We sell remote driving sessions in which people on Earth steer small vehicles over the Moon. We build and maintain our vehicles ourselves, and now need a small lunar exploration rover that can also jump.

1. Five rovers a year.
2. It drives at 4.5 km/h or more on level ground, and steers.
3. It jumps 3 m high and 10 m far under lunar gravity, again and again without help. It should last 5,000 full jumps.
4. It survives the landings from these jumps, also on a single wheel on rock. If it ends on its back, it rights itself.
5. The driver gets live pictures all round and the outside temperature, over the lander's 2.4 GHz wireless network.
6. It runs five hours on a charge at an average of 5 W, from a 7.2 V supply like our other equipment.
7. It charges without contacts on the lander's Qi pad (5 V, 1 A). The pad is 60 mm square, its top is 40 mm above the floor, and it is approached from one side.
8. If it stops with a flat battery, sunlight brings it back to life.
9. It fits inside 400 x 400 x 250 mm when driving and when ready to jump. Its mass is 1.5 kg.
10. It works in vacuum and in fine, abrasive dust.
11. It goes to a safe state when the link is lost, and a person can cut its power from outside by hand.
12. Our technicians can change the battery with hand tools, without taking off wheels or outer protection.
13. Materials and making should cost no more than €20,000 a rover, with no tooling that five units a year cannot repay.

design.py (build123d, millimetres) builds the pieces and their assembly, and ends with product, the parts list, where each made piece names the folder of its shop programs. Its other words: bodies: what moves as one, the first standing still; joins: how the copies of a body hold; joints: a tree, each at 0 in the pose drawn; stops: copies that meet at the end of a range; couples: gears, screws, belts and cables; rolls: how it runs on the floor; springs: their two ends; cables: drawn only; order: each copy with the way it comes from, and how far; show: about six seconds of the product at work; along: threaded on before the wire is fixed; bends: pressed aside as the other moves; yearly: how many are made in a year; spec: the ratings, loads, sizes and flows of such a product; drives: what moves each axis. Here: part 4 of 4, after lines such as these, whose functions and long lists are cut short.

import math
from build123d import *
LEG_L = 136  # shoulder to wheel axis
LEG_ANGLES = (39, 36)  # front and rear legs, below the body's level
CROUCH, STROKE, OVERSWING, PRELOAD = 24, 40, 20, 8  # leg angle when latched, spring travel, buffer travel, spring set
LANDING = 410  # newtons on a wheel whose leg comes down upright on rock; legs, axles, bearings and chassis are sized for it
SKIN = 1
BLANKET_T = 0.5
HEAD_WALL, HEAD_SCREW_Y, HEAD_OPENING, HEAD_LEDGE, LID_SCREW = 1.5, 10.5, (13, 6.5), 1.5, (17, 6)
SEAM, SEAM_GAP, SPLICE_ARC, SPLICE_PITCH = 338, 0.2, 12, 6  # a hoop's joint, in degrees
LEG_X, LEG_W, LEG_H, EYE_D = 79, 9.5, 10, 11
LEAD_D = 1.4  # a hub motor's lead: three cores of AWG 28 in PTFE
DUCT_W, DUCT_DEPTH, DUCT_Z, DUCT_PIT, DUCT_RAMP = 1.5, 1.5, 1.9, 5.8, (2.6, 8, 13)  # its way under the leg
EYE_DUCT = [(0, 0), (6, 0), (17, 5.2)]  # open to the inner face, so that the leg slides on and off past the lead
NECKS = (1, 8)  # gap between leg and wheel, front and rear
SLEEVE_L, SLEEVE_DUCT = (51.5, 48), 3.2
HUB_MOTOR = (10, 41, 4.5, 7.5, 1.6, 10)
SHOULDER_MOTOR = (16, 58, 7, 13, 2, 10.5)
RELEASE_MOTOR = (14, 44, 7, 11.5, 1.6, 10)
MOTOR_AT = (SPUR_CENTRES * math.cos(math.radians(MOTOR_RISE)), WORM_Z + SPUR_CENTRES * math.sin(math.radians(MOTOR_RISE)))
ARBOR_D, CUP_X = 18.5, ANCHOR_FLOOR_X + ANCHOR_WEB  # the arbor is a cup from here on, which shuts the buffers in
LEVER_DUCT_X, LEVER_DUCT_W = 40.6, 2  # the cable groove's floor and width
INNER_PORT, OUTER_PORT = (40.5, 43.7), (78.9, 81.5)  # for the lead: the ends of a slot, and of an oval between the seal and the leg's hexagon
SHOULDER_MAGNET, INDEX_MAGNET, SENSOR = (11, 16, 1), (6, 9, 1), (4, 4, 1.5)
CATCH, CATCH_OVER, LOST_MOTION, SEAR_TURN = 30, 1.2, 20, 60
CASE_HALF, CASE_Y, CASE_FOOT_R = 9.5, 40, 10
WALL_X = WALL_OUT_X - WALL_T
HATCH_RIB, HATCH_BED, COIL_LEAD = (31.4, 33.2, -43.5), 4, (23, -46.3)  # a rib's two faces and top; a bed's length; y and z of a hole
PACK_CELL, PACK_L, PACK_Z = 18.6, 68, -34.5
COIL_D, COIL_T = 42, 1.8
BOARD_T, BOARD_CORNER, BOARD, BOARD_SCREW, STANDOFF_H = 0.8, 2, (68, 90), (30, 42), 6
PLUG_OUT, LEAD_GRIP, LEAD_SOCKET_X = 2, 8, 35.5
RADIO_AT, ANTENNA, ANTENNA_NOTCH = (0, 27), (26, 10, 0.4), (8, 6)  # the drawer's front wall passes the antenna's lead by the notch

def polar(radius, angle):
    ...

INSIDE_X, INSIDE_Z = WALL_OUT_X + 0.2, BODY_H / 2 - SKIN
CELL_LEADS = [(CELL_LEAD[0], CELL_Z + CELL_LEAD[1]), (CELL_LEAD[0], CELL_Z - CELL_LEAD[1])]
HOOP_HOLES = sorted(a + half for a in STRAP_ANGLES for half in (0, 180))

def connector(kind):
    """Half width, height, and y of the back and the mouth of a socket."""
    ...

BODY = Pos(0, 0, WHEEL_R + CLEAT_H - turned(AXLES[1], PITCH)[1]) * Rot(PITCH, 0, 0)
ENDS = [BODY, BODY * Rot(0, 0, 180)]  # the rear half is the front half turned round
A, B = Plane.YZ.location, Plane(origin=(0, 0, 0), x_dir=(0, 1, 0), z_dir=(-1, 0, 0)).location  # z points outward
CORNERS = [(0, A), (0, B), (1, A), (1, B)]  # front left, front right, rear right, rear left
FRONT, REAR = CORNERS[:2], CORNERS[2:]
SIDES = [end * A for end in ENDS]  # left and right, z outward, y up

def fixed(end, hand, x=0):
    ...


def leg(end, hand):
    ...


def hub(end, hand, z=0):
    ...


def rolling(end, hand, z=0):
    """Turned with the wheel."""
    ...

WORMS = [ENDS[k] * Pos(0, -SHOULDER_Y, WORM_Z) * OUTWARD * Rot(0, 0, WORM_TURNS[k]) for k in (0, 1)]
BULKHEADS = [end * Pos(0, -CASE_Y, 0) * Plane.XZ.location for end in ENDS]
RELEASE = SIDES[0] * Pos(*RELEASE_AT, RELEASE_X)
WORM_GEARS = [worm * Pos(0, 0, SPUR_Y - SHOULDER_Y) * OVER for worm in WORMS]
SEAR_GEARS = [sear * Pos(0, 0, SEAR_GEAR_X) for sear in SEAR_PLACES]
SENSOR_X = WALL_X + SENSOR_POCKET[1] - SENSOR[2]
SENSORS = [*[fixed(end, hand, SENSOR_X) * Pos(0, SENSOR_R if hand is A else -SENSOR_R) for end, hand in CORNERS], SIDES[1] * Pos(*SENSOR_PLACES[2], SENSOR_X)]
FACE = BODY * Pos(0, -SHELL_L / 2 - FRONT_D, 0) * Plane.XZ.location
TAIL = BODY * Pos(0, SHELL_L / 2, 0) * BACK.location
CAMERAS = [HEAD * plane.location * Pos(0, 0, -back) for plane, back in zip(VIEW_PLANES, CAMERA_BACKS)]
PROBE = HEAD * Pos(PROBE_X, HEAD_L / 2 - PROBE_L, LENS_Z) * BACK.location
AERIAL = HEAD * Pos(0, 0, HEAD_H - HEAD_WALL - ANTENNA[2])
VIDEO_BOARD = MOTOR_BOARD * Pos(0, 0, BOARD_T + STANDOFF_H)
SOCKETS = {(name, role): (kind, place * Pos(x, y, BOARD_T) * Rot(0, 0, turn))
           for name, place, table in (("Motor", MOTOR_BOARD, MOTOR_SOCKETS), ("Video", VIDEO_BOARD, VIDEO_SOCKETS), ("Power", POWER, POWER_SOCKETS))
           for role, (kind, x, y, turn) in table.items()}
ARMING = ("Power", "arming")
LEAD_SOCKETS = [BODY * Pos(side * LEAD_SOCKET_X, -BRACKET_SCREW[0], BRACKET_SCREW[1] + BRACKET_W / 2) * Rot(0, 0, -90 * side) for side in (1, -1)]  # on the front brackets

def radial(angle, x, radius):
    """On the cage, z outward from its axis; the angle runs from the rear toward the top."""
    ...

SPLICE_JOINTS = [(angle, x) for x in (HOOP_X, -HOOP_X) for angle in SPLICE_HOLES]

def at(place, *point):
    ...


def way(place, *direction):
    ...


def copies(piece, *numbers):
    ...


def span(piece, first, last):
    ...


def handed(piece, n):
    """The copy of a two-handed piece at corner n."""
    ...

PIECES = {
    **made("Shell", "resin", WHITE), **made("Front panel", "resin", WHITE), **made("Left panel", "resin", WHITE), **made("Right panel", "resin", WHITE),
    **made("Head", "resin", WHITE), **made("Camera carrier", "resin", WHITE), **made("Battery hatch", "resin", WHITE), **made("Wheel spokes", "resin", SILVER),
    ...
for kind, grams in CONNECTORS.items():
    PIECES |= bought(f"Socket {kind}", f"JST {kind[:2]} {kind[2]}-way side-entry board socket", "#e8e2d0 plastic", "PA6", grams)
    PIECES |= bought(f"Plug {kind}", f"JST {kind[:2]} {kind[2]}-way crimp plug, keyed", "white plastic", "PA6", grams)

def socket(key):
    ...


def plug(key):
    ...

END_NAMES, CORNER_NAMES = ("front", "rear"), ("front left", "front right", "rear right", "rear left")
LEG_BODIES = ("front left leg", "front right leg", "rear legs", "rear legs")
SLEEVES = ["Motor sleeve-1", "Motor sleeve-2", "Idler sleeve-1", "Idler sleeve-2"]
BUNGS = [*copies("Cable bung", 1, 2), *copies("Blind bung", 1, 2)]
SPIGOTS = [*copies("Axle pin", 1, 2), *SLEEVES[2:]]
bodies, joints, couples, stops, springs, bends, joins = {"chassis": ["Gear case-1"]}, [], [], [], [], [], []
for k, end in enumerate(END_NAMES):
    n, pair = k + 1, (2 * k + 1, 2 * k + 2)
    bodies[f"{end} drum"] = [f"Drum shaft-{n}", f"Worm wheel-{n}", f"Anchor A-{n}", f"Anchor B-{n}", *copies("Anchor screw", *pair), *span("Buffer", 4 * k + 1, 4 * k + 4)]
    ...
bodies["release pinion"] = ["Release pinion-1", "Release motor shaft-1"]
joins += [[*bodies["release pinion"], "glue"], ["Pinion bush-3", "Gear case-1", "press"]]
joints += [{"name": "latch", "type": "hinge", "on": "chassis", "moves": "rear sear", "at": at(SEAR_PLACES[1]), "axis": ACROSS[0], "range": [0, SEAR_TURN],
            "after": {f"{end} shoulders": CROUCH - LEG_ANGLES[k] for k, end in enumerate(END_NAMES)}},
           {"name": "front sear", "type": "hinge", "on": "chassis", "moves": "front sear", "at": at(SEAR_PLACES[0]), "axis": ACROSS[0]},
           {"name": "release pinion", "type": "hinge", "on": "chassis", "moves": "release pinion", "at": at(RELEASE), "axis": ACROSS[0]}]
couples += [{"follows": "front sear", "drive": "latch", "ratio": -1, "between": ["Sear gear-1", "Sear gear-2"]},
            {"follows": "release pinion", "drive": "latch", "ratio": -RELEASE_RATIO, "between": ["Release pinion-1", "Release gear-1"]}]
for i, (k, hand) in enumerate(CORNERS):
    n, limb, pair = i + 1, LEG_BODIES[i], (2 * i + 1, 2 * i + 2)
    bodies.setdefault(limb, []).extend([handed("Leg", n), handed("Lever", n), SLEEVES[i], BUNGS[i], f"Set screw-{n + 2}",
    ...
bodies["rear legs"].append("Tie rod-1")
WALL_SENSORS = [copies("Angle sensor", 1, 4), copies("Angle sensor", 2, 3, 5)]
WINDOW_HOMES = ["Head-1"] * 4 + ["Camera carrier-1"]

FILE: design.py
joins += [*[[sensor, f"Chassis wall-{k + 1}", "glue"] for k in (0, 1) for sensor in WALL_SENSORS[k]], ["Index magnet-1", "Sear-2", "glue"],
          *[[f"Window-{n + 1}", home, "glue"] for n, home in enumerate(WINDOW_HOMES)], *[[camera, "Camera carrier-1", "glue"] for camera in span("Camera", 1, 5)],
          ["Thermometer-1", "Camera carrier-1", "glue"], ["Antenna-1", "Head-1", "glue"], ["Charging coil-1", "Battery hatch-1", "glue"], ["Battery pad-1", "Battery-1", "glue"],
          ["Battery guard-1", "Battery pad-1", "glue"], ["Hatch gasket-1", "Battery hatch-1", "glue"],
          *[[piece, "Front panel-1", "glue"] for piece in ("Solar cell-1", "Solar cell-2", "End blanket-1", "Front gasket-1")],
          *[[piece, "Shell-1", "glue"] for piece in ("Deck blanket-1", "End blanket-2", "Plug collar-1")], ["Floor blanket-1", "Battery hatch-1", "glue"],
          *[[insert, home, "glue"] for insert, home in zip(span("Insert", 1, 10), ["Front panel-1"] * 2 + ["Battery hatch-1"] * 4 + ["Camera carrier-1"] * 2 + ["Shell-1"] * 2)],
          ["Side blanket-1", "Left panel-1", "glue"], ["Side blanket-2", "Right panel-1", "glue"],
          *[[socket(key), f"{key[0]} board-1", "solder"] for key in SOCKETS],
          *[[plug(key), socket(key), "press"] for key in SOCKETS]]  # a plug is held by its friction lock and pulls out by hand


# Rails: the battery (7.2 V, 4 A fuse) hangs on a BQ25886, whose system output feeds the power board's outlet through the arming plug. The receiver's 5 V, or an
#   LTC3105 step-up converter on each solar cell, supplies the rover first and charges with the rest, up to 0.55 A (4 W), between 0 and 45 degrees by the pack's
#   thermistor. With the arming plug out it still charges, and everything else is dead.
#   7.2 V, 3.5 A, two cores: power board "out" to motor board "supply"; five STSPIN233 drivers of 1.3 A rms; on through "link" to the video board.
#   3.3 V, 0.1 A, from the motor board's regulator: controller, Hall sensors and angle sensors.
#   3.3 V, 0.8 A, from the video board's step-down converter: radio module, inertial unit, thermometer and, through a switch, the cameras.
# Leads: shoulder motors (1.25 A rated, 1.5 A peak) to "front motor" and "rear motor", and release motor (0.45 and 0.65 A) to "release", each with its three
#   phases and Hall sensors; hub motors (0.45 A rated, 1.3 A stalled), three phases only, through the lead plugs to "left hub" and "right hub" (2 A contacts);
#   angle sensors to the four corner sockets and "index"; cameras and thermometer to the video board.
# Stop: when the link is lost, the pack runs low or it starts up, the controller lets the springs down; its watchdog sends all drivers to standby, and the arming
#   plug opens the supply's plus. It opens the sears only while the inertial unit shows the rover upright and steady on its wheels, standing or in a run-up.
def run(place, *stations, body="chassis"):
    """Points of a cable in a frame, each (x, y, z, dx, dy, dz)."""
    return [[body, at(place, *s[:3]), way(place, *s[3:])] for s in stations]

def plug_back(kind, place, grip, leaving=False, across=0):
    half, high, back, mouth = connector(kind)
    return run(place, (across, mouth - grip, high / 2 - 0.1, 0, -1 if leaving else 1, 0))


def wired(key, leaving=False, across=0):
    return plug_back(*SOCKETS[key], PLUG_OUT, leaving, across)


def cable(d, colour, *parts):
    return {"d": d, "finish": f"{colour} plastic", "through": [point for part in parts for point in part]}


def flipped(side, *stations):
    return [(side * x, y, z, side * dx, dy, dz) for x, y, z, dx, dy, dz in stations]


def hub_cable(i):
    """From the motor along the leg, through the shaft, out along the lever and round a slack loop. A cord, laid in with the shaft, draws its bare end through."""
    side, bend, under = (1, -1)[i], 3 * LEAD_D + 0.1, LEG_H / 2 - DUCT_DEPTH / 2
    lever, port = LEVER_DUCT_X + LEVER_DUCT_W / 2 - LEG_X, OUTER_PORT[1] - DUCT_W / 2 - LEG_X
    limb = run(leg(*CORNERS[i]), (LEG_L, 0, LEG_W + NECKS[0] + SLEEVE_L[0] - HUB_MOTOR[1], 0, 0, -1), (LEG_L, 0, DUCT_Z + bend, 0, 0, -1), (LEG_L - bend, 0, DUCT_Z, -1, 0, 0),
               (LEG_L - DUCT_RAMP[2] - 2, side * under, DUCT_Z, -1, 0, 0), (EYE_DUCT[2][0] + 1, side * under, DUCT_Z, -1, 0, 0), (bend, 0, port, -1, 0, 0),
               (0, 0, port - bend, 0, 0, -1), (0, 0, lever + bend, 0, 0, -1), (bend, 0, lever, 1, 0, 0), (ARBOR_D / 2 + 1, 0, lever, 1, 0, 0), body=LEG_BODIES[i])
    loop = run(BODY, *flipped(side, (37.5, -48, -28, -0.6, -0.5, -0.5), (27.5, -52.5, -24, 0, 0, 1), (28.5, -52.5, -5, 0, 0, 1), (23.5, -52.5, 0, -1, 0, 0), (18.5, -52.5, -5, 0, 0, -1),
                              (16.5, -52.5, -31.5, 0, 0, -1), (16.5, -46, -38, 0, 1, 0)))
    return cable(LEAD_D, "grey", limb, loop, plug_back("PT3", LEAD_SOCKETS[i], LEAD_GRIP))


def hub_feed(i):
    """From the lead socket up the front corner."""
    half, high, back, mouth = connector("PT3")
    corner = flipped((1, -1)[i], (44, -44.5, -38, 0, -1, 0), (45, -50.5, -32, 0, 0, 1), (45, -50.5, 30, 0, 0, 1), (38, -51, 36.9, -1, 0, 0), (23, -51, 36.9, -1, 0, 0))
    return cable(LEAD_D, "grey", run(LEAD_SOCKETS[i], (0, back, high / 2, 0, 1, 0)), run(BODY, *corner), wired(("Motor", ("left hub", "right hub")[i])))


def supply_cable(s, colour):
    """Its service loop lies in the hatch's trough; it rises between the sears, where no lever passes, and in front of the upper tie."""
    x = 37 + 0.75 * s
    return cable(1.4, colour, wired(("Power", "out"), True, 2 * s),
                 run(BODY, (x + 0.3, 22 + s, -41, 0, -1, -0.5), (x, 6, -47.8, 0, -1, 0), (x, -25, -47.8, 0, -1, 0), (x, -29.5, -43.3, 0, 0, 1), (x, -25, -38.8, 0, 1, 0),
                     (x, -6, -38.8, 0, 1, 0), (x, 0, -32.8, 0, 0, 1), (x, 0, -3, 0, 0, 1), (x + 1, -5, 11, 0.1, 0, 1), (41, -2 + 2 * s, 30, 0, 0, 1)), wired(("Motor", "supply"), False, 2 * s))


def sensor_cable(i, role, x, y):
    up, out = -1 if i in (1, 3) else 1, WALL_X - 0.5 - SENSOR_X
    return cable(0.9, "yellow", run(SENSORS[i], (0, up * SENSOR[1] / 2, out, 0, up, 0), (0, up * (SENSOR[1] / 2 + 10), out, 0, up, 0)),
                 run(BODY, (x, y, 30, 0, 0, 1)), wired(("Motor", role)))


def head_loop(x, y):
    """Down the far side of the head's opening: slack to plug a lead in before the head is set down."""
    return run(BODY, (x, y, 58, 0, 0, -1), (x, y, 49, 0, 0, -1))


def camera_cable(i, role, x, y):
    return cable(1, "black", run(CAMERAS[i], (0, 0, 0, 0, 0, -1), (0, 0, -HEAD_WALL - 0.5, 0, 0, -1)), head_loop(x, y), wired(("Video", role)))


MOTOR_TAIL = (MOTOR_AT[0], SHOULDER_MOTOR[1] - CASE_Y, MOTOR_AT[1])
cables = [
    hub_cable(0), hub_cable(1), hub_feed(0), hub_feed(1), supply_cable(-1, "red"), supply_cable(1, "black"),
    *[cable(2, "grey", run(ENDS[k], (*MOTOR_TAIL, 0, 1, 0), (25.5, 24.7, 23.3, 1, 0, 0), (35, 22.5, 23.5, 1, -0.3, 0), (42, 20, 30.2, 0, -0.15, 1)), wired(("Motor", f"{END_NAMES[k]} motor"))) for k in (0, 1)],
    cable(1.8, "grey", run(RELEASE, (*polar(RELEASE_MOTOR[0] / 2, 45), 3 - RELEASE_MOTOR[1], 1, 1, 0)), run(BODY, (-41, 4, 29.5, 0, 0, 1)), wired(("Motor", "release"))),
    *[sensor_cable(i, CORNER_NAMES[i], x, y) for i, (x, y) in enumerate([(41, -34), (-41, -34), (-41, 34), (41, 34)])], sensor_cable(4, "index", -41, 17),
    *[cable(1.4, colour, run(BODY, (-PACK_L / 2, PACK_CELL / 2 + 2 * s, PACK_Z + s, -1, 0, 0), (-38.5, 16 + s, PACK_Z - 1 + s, 0, 1, -0.2), (-38.3, 22 - 2 * s, -37.5 + s, 0, 1, -0.3)),
            wired(("Power", "battery"), False, 2 * s)) for s, colour in ((1, "black"), (-1, "red"))],
    cable(0.9, "white", run(BODY, (12, PACK_CELL, PACK_Z, -1, 0.3, -0.2), (-6.5, 20, -40.5, -1, 0, -0.1)), wired(("Power", "thermistor"))),
    cable(0.9, "white", run(BODY, (-17.2, 12, COIL_T - INSIDE_Z - 0.6, -1, 0.7, 0), (-29, *COIL_LEAD, -1, 0, 0), (-34, *COIL_LEAD, -1, 0, 0), (-37.2, 26.2, -45.5, 0, 1, 0.3),
                            (-34.8, 32.5, -42.5, 0.6, 0.8, 0.3), (-32.3, 38.7, -40.8, 0, 1, 0)), wired(("Power", "coil"))),
    *[cable(0.9, "blue", run(FACE, (x, z, 0, 0, 0, -1), (x, z, -SKIN - BLANKET_T, 0, 0, -1)),
            run(BODY, (x + 1 - n, -50.5 - 1.2 * n, z - 6, 0, 0, -1), (x + 1 - n, -51, -28 + n, 0, 0, -1), (29, -45, -42.5 + n, -0.2, 1, 0), (29.5, -34, -42.5 + n, 0.3, 1, 0), (34.4, -25, -42.7 + n, 0.3, 1, -0.1),
                (36.6, -17, -43.8 + n, 0, 1, 0), (36.6, 8, -43.8 + n, 0, 1, 0), (35.2, 30, -43 + n, -0.2, 1, 0.1), (32.3, 38.7, -41 + 0.7 * n, 0, 1, 0)), wired(("Power", "solar")))
      for n, (x, z) in enumerate(CELL_LEADS)],
    cable(1.2, "grey", wired(("Motor", "link"), True), run(BODY, (0, -50.5, 39.15, 0, 0, 1)), wired(("Video", "link"))),
    camera_cable(0, "front left", 5, 5), camera_cable(1, "front right", -5, 5), camera_cable(2, "left", -10, -1.5), camera_cable(3, "right", 10, -4.5), camera_cable(4, "rear", 7.5, -2),
    cable(0.8, "white", run(PROBE, (0, 0, 0, 0, 0, -1)), head_loop(-7.5, -4.5), wired(("Video", "thermometer"))),
    cable(0.8, "black", run(AERIAL, (0, 0, 0, 0, 0, -1)), head_loop(-2, -5), run(VIDEO_BOARD, (-6, RADIO_AT[1] - 6.5, BOARD_T + 3.2, 0, 1, -0.3)))]


def put(what, place, direction=(0, 0, 1), travel=30):
    return {"put": [what] if isinstance(what, str) else what, "from": way(place, *direction), "travel": travel}


def rings(piece, n):
    return [f"{piece}-{n}", f"{piece} ring-{n}"]


def group(name, first, *steps):
    return {"group": name, "steps": [{"put": [first]}, *steps]}


UP, DOWN, OUT = (0, 0, 1), (0, 0, -1), (1, 0, 0)
order = [{"put": ["Gear case-1"]}]
for k, end in enumerate(END_NAMES):
    n = k + 1
    order += [group(f"{end} worm", f"Worm-{n}", put(f"Thrust bearing ring-{n}", WORMS[k], DOWN, 15)),  # the bearing comes apart; its shaft washer is pressed on at the bench
              put(f"Worm bush-{n}", WORMS[k], travel=40), put(f"Thrust bearing-{n}", WORMS[k], travel=40), put(f"@{end} worm", WORMS[k], travel=45),
              put(f"Worm wheel-{n}", BODY, DOWN, 40), put(f"Drum shaft-{n}", fixed(k, A)),
              *[put(f"Drum bush-{2 * k + j + 1}", fixed(k, hand)) for j, hand in enumerate((A, B))]]
order += [put(["Release motor-1", "Release motor shaft-1"], SIDES[1]), put(copies("Release screw", 1, 2), SIDES[0]), put("Pinion bush-3", SIDES[0])]
for i, corner in enumerate(CORNERS):
    order += [put(handed("Anchor", i + 1), fixed(*corner)), put(f"Anchor screw-{i + 1}", fixed(*corner)), put(copies("Buffer", 2 * i + 1, 2 * i + 2), fixed(*corner))]
for k, end in enumerate(END_NAMES):
    n, place = k + 1, BULKHEADS[k]
    order += [group(f"{end} bulkhead", f"Bulkhead-{n}", put(f"Worm end bush-{n}", place, DOWN), put(f"Pinion bush-{n}", place), put(f"Dowel-{3 + k}", SIDES[0]), put(f"Dowel-{6 - k}", SIDES[1]),
                    put([f"Shoulder motor-{n}", f"Shoulder motor shaft-{n}"], place, DOWN), put(copies("Motor screw", 2 * k + 1, 2 * k + 2), place)),
              put(f"Dowel-{n}", place), put(f"@{end} bulkhead", place, travel=70), put(span("Case screw", 4 * k + 1, 4 * k + 4), place),
              put(f"Spur gear-{n}", place), put(f"Set screw-{n}", WORM_GEARS[k], OUT, 4), put(f"Shoulder pinion-{n}", place)]
for i, corner in enumerate(CORNERS):
    n, place = i + 1, fixed(*corner)
    order += [put(handed("Torsion spring", n), place),
              group(f"{CORNER_NAMES[i]} shaft", f"Shoulder shaft-{n}", *[put(BUNGS[i], place, DOWN, 45)] * (corner in REAR),
                    *[put(piece, place, travel=70) for piece in (handed("Lever", n), f"Shoulder magnet-{n}")]),
              put(f"@{CORNER_NAMES[i]} shaft", place)]  # it is turned against the spring's preload as it goes in
order += [group("sears", "Sear-2", put("Steady bush-3", SIDES[0], travel=50), put("Steady bush-4", SIDES[1], travel=50), put("Index magnet-1", SIDES[1]),
                put("Release gear-1", SIDES[0], travel=45), put("Sear gear-2", SIDES[0], travel=45), put("Short set screw-2", SEAR_GEARS[1], OUT),
                group("front sear", "Sear-1", put("Steady bush-1", SIDES[0], travel=50), put("Steady bush-2", SIDES[1], travel=50), put("Sear gear-1", SIDES[0], travel=45),
                      put("Short set screw-1", SEAR_GEARS[0], OUT)),
                put("@front sear", FACE, travel=15)),
          put("@sears", BODY, DOWN), put("Release pinion-1", SIDES[0], travel=45)]


def on_board(name):
    return [key for key in SOCKETS if key[0] == name]


def board_group(name):
    return group(f"{name.lower()} board", f"{name} board-1", put([socket(key) for key in on_board(name)], BODY, UP, 10))


def plug_in(keys):
    return [put(plug(key), SOCKETS[key][1], (0, -1, 0), 5.5) for key in keys]


def from_above(key):
    """A plug that is lowered in front of its socket."""
    return {"put": [plug(key)], "path": [[round(3.6 * v, 2) for v in way(SOCKETS[key][1], 0, -1, 0)], [round(25 * v, 2) for v in way(BODY, *UP)]]}


for k, side in enumerate(SIDES):
    order += [group(f"wall {k + 1}", f"Chassis wall-{k + 1}", put(copies("Sear bush", 2 * k + 1, 2 * k + 2), side), put(WALL_SENSORS[k], side, DOWN),
                    put(copies("Hatch bracket", 2 * k + 1, 2 * k + 2), side, DOWN), put(copies("Wall screw", 6 * k + 3, 6 * k + 6), side), put(f"Lead socket-{k + 1}", BODY, UP, 5),
                    *[put(span("Cross tie", 1, 3), side, DOWN), put(span("Tie screw", 1, 3), side)] * (k == 0)),
              put(f"@wall {k + 1}", side, travel=100), put([*copies("Wall screw", *[6 * k + n for n in (1, 2, 4, 5)]), *span("Tie screw", 4, 6) * k], side)]
order += [board_group("Motor"), put("@motor board", BODY), put(span("Standoff", 1, 4), BODY), *plug_in(on_board("Motor")),
          board_group("Video"), put("@video board", BODY), put(span("Screw", 7, 10), BODY), *plug_in(on_board("Video")[:1]),
          group("shell", "Shell-1", put("End blanket-2", FACE, travel=110), put("Plug collar-1", FACE, travel=110), put("Deck blanket-1", BODY, DOWN, 10), put(copies("Insert", 9, 10), TAIL)),
          put("@shell", TAIL, travel=110), put(copies("Back screw", 1, 2), TAIL),
          group("camera carrier", "Camera carrier-1", put(span("Camera", 1, 5), BODY), put("Window-5", TAIL), put("Thermometer-1", TAIL), put(copies("Insert", 7, 8), BODY)),
          group("head", "Head-1", *[put(f"Window-{n + 1}", CAMERAS[n]) for n in range(4)], put("Antenna-1", TAIL, travel=45), put("@camera carrier", TAIL, travel=50),
                put(copies("Head screw", 1, 2), BODY, DOWN)),
          *[from_above(key) for key in on_board("Video")[1:]], put("@head", BODY), put(copies("Lid screw", 1, 2), TAIL),
          group("front panel", "Front panel-1", put(copies("Solar cell", 1, 2), FACE), put("End blanket-1", FACE, DOWN), put(copies("Insert", 1, 2), BODY, DOWN),
                put("Front gasket-1", FACE, DOWN)),
          put("@front panel", FACE), put(copies("Front screw", 1, 2), FACE), put(copies("Screw", 1, 2), BODY, DOWN)]
SIDE_CORNERS = [(1, 4), (2, 3)]
for k, side in enumerate(SIDES):
    n = k + 1
    order += [group(f"panel {n}", ("Left panel-1", "Right panel-1")[k], put(f"Side blanket-{n}", side, DOWN)), put(f"@panel {n}", side, travel=45), put(copies("Side screw", 2 * k + 1, 2 * k + 2), side)]
    for c in SIDE_CORNERS[k]:
        order += [group(f"stub {c}", f"Stub-{c}", put(f"Shoulder bearing-{c}", side, DOWN)), put(f"@stub {c}", side, travel=50)]
    order += [put(f"Side plate-{n}", side, travel=50), put(span("Stub screw", 8 * k + 1, 8 * k + 8), side),
              group(f"hoop {n}", f"Hoop-{n}", put(f"Hoop splice-{n}", radial(SEAM, 0, 0), DOWN, 5),
                    *[put(f"Cage {piece}-{15 + j}", radial(SPLICE_JOINTS[j][0], 0, 0), direction, 8) for j in (2 * k, 2 * k + 1) for piece, direction in (("nut", DOWN), ("screw", UP))]),
              put(f"@hoop {n}", side, travel=50),
              *[put(f"{strap} strap-{n}", side, travel=50) for strap in ("Inner", "Level", "Outer")],
              put(f"Cage nut-{13 + k}", side, DOWN, 5), put(f"Cage screw-{13 + k}", side)]
    for c in SIDE_CORNERS[k]:
        order += [group(f"nose {c}", f"Nose-{c}", put(f"Nose bush-{c}", side), put(f"Shoulder seal-{c}", side)), put(f"@nose {c}", side)]
for j, angle in enumerate(HOOP_HOLES):
    order.append(put(f"Cross strip-{j + 1}", radial(angle, 0, 0)))
    for n in (2 * j, 2 * j + 1):
        inner, outer = ("screw", "nut") if angle == 180 else ("nut", "screw")
        place, drop = radial(angle, 0, 0), 0.3 if inner == "nut" else 6.5
        moves = [(DOWN, drop), (((-1, 0, 0), OUT)[n % 2], 15), ((0, 1, 0), 100)]  # it comes in between the hoops
        order += [{"put": [f"Cage {inner}-{n + 1}"], "path": [[round(v * length, 2) for v in way(place, *direction)] for direction, length in moves]},
                  put(f"Cage {outer}-{n + 1}", place, UP, 8)]
for i, corner in enumerate(CORNERS):
    n, place = i + 1, hub(*corner)
    steps = [put(SPIGOTS[i], place), *[put(f"Set screw-{n + 2}", place, OUT, 5), put(BUNGS[i], place), put(SLEEVES[i], place)] * (corner in FRONT),
             group(f"barrel {n}", f"Hub barrel-{n}", put(rings("Hub bearing", n), place, DOWN), put(rings("Outer bearing", n), place)),
             group(f"wheel {n}", f"Wheel-{n}", put(f"@barrel {n}", place, travel=80)), put(f"@wheel {n}", place, travel=60), put(f"Circlip-{n}", place)]
    if corner in FRONT:
        steps += [group(f"hub motor {n}", f"Motor cap-{n}", put([f"Hub motor-{n}", f"Hub motor shaft-{n}"], place, DOWN), put(copies("Small motor screw", 2 * i + 1, 2 * i + 2), place),
                        put(f"Short set screw-{n + 2}", place, OUT, 5), put(f"Clutch hub-{n}", place), put(f"Short set screw-{n + 4}", rolling(*corner), OUT, 8),
                        *[put(piece, place) for piece in (f"Drive hex-{n}", f"Shim-{n}", f"Wave washer-{n}", f"Shim-{n + 2}", f"Clutch circlip-{n}")]),
                  put(f"@hub motor {n}", place, travel=70)]
    steps += [put(f"Wheel spokes-{n}", place), put(span("Wheel screw", 3 * i + 1, 3 * n), place)]
    order += [*[step for step in steps if "group" in step], group(f"{CORNER_NAMES[i]} leg", handed("Leg", n), *[step for step in steps if "put" in step]),
              put(f"@{CORNER_NAMES[i]} leg", place, travel=40), put(f"Leg washer-{n}", place), put(f"Leg screw-{n}", place)]
    if n == 3:
        order.append(put("Tie rod-1", place, DOWN, 40))
order += [*[put(f"Set screw-{n + 2}", hub(*CORNERS[n - 1]), OUT, 5) for n in (3, 4)],
          *[put(f"Lead plug-{i + 1}", place, (0, -1, 0), 10) for i, place in enumerate(LEAD_SOCKETS)], board_group("Power"),
          group("hatch", "Battery hatch-1", put("Floor blanket-1", BODY), put("Charging coil-1", BODY), put(span("Insert", 3, 6), BODY), put("@power board", BODY),
                put(span("Screw", 3, 6), BODY), put("Battery-1", BODY), put("Battery pad-1", BODY), put("Battery guard-1", BODY), put("Hatch gasket-1", BODY),
                *plug_in([key for key in on_board("Power")[:-1] if key != ARMING]),
                from_above(("Power", "thermistor"))),
          put("@hatch", BODY, DOWN, 70), put(span("Screw", 11, 14), BODY, DOWN), put("Arming plug-1", TAIL, travel=15)]

SPRING_JOINTS = ("front left spring", "front right spring", "rear springs")


def stance(angle, wound=0):
    """Both drums at that leg angle, and the springs wound so far."""
    return {f"{end} shoulders": angle - LEG_ANGLES[k] for k, end in enumerate(END_NAMES)} | {name: -wound for name in SPRING_JOINTS}


product = {
    "name": "Nanobot jumping lunar rover",
    "yearly": 5,
    "pieces": PIECES, "bodies": bodies, "joins": joins, "joints": joints, "couples": couples, "stops": stops, "springs": springs, "bends": bends, "cables": cables, "order": order,
    # Shoulders: 0.78 N m x 64/16 x 30 teeth x 0.29 efficiency (the worm at a friction of 0.17); two wound springs ask 22 N m, and the driver's current sets the peak.
    # Springs: 12.8 N m a radian, wound 48 degrees, 4 x 4.4 J. Under half of that leaves with the rover, at 3 m/s: 2.8 m high on the Moon, and 10 m far from a run at 2.7 m/s.
    # At 229 to 1,377 MPa a spring is a piece of limited life: about 15,000 jumps of full height.
    # Deep in the buffers a spring goes slack for a moment; its arbor keeps it between the lugs.
    # It leaves level within 10 degrees a second; winding one pair a little less trims that, and in flight the front wheels trim 15 degrees a second as flywheels.
    # Landing: the shoulders run back 12 degrees in flight, so that the springs take the blow: 180 N a wheel if level, 290 at 20 degrees of pitch, and 410 on an
    # upright leg. There is no damper: it bounces until the ground, the buffers and friction have taken the energy.
    # Sears: 0.7 N m x 33/13 x 0.95 against 1.3 N m of friction at 0.17; their gears, cased to 60 HRC, stay just under 1,500 MPa on the flanks, shocks included.
    # Wheels: 960 rpm on 54 mm is 9.7 km/h, for the run-up.
    # The stroke rolls the front wheels to 1,750 rpm. The drivers short the hub motors meanwhile, so the clutches slip at 0.031 N m, before a gearhead reaches its 960 rpm.
    # The shoulders have no brake but their self-locking worms
    "drives": [*[{"joint": f"{end} shoulders", "by": [f"Shoulder motor-{k + 1}", f"Shoulder motor shaft-{k + 1}"], "rated": 27, "peak": 32, "speed": 3.3, "brake": True} for k, end in enumerate(END_NAMES)],
               *[{"joint": f"{CORNER_NAMES[i]} wheel", "by": [f"Hub motor-{i + 1}", f"Hub motor shaft-{i + 1}"], "rated": 0.018, "peak": 0.031, "speed": 5760} for i in (0, 1)],
               {"joint": "latch", "by": ["Release motor-1", "Release motor shaft-1"], "rated": 1.7, "peak": 2.4, "speed": 52}],
    "rolls": {"along": [0, -1, 0], "wheels": [[f"{name} wheel", f"Wheel-{i + 1}"] for i, name in enumerate(CORNER_NAMES)]},
    "show": [{"move": {"roll": 250}, "seconds": 1.5},
             {"move": stance(CROUCH), "seconds": 0.9},
             {"move": {"latch": SEAR_TURN}, "seconds": 0.4},
             {"move": stance(CROUCH + STROKE, STROKE), "seconds": 1.2},
             {"move": {"latch": 0}, "seconds": 0.3},
             {"move": stance(CROUCH + STROKE), "seconds": 0.25},
             {"move": {f"{end} shoulders": 0 for end in END_NAMES}, "seconds": 1},
             {"move": {"roll": 0}, "seconds": 1.2}],
    "spec": {"grams": 1500, "volts": 7.2, "watts": 5, "run_hours": 5,
             "loads": [{"joint": "front shoulders", "newton_metres": 22}, {"joint": "front left spring", "newton_metres": 11}, {"on": "Wheel-1", "newtons": 80, "way": [0, 0, 1]},
                       {"on": "Wheel-1", "newtons": LANDING, "way": way(leg(*CORNERS[0]), -1, 0, 0)}]}}
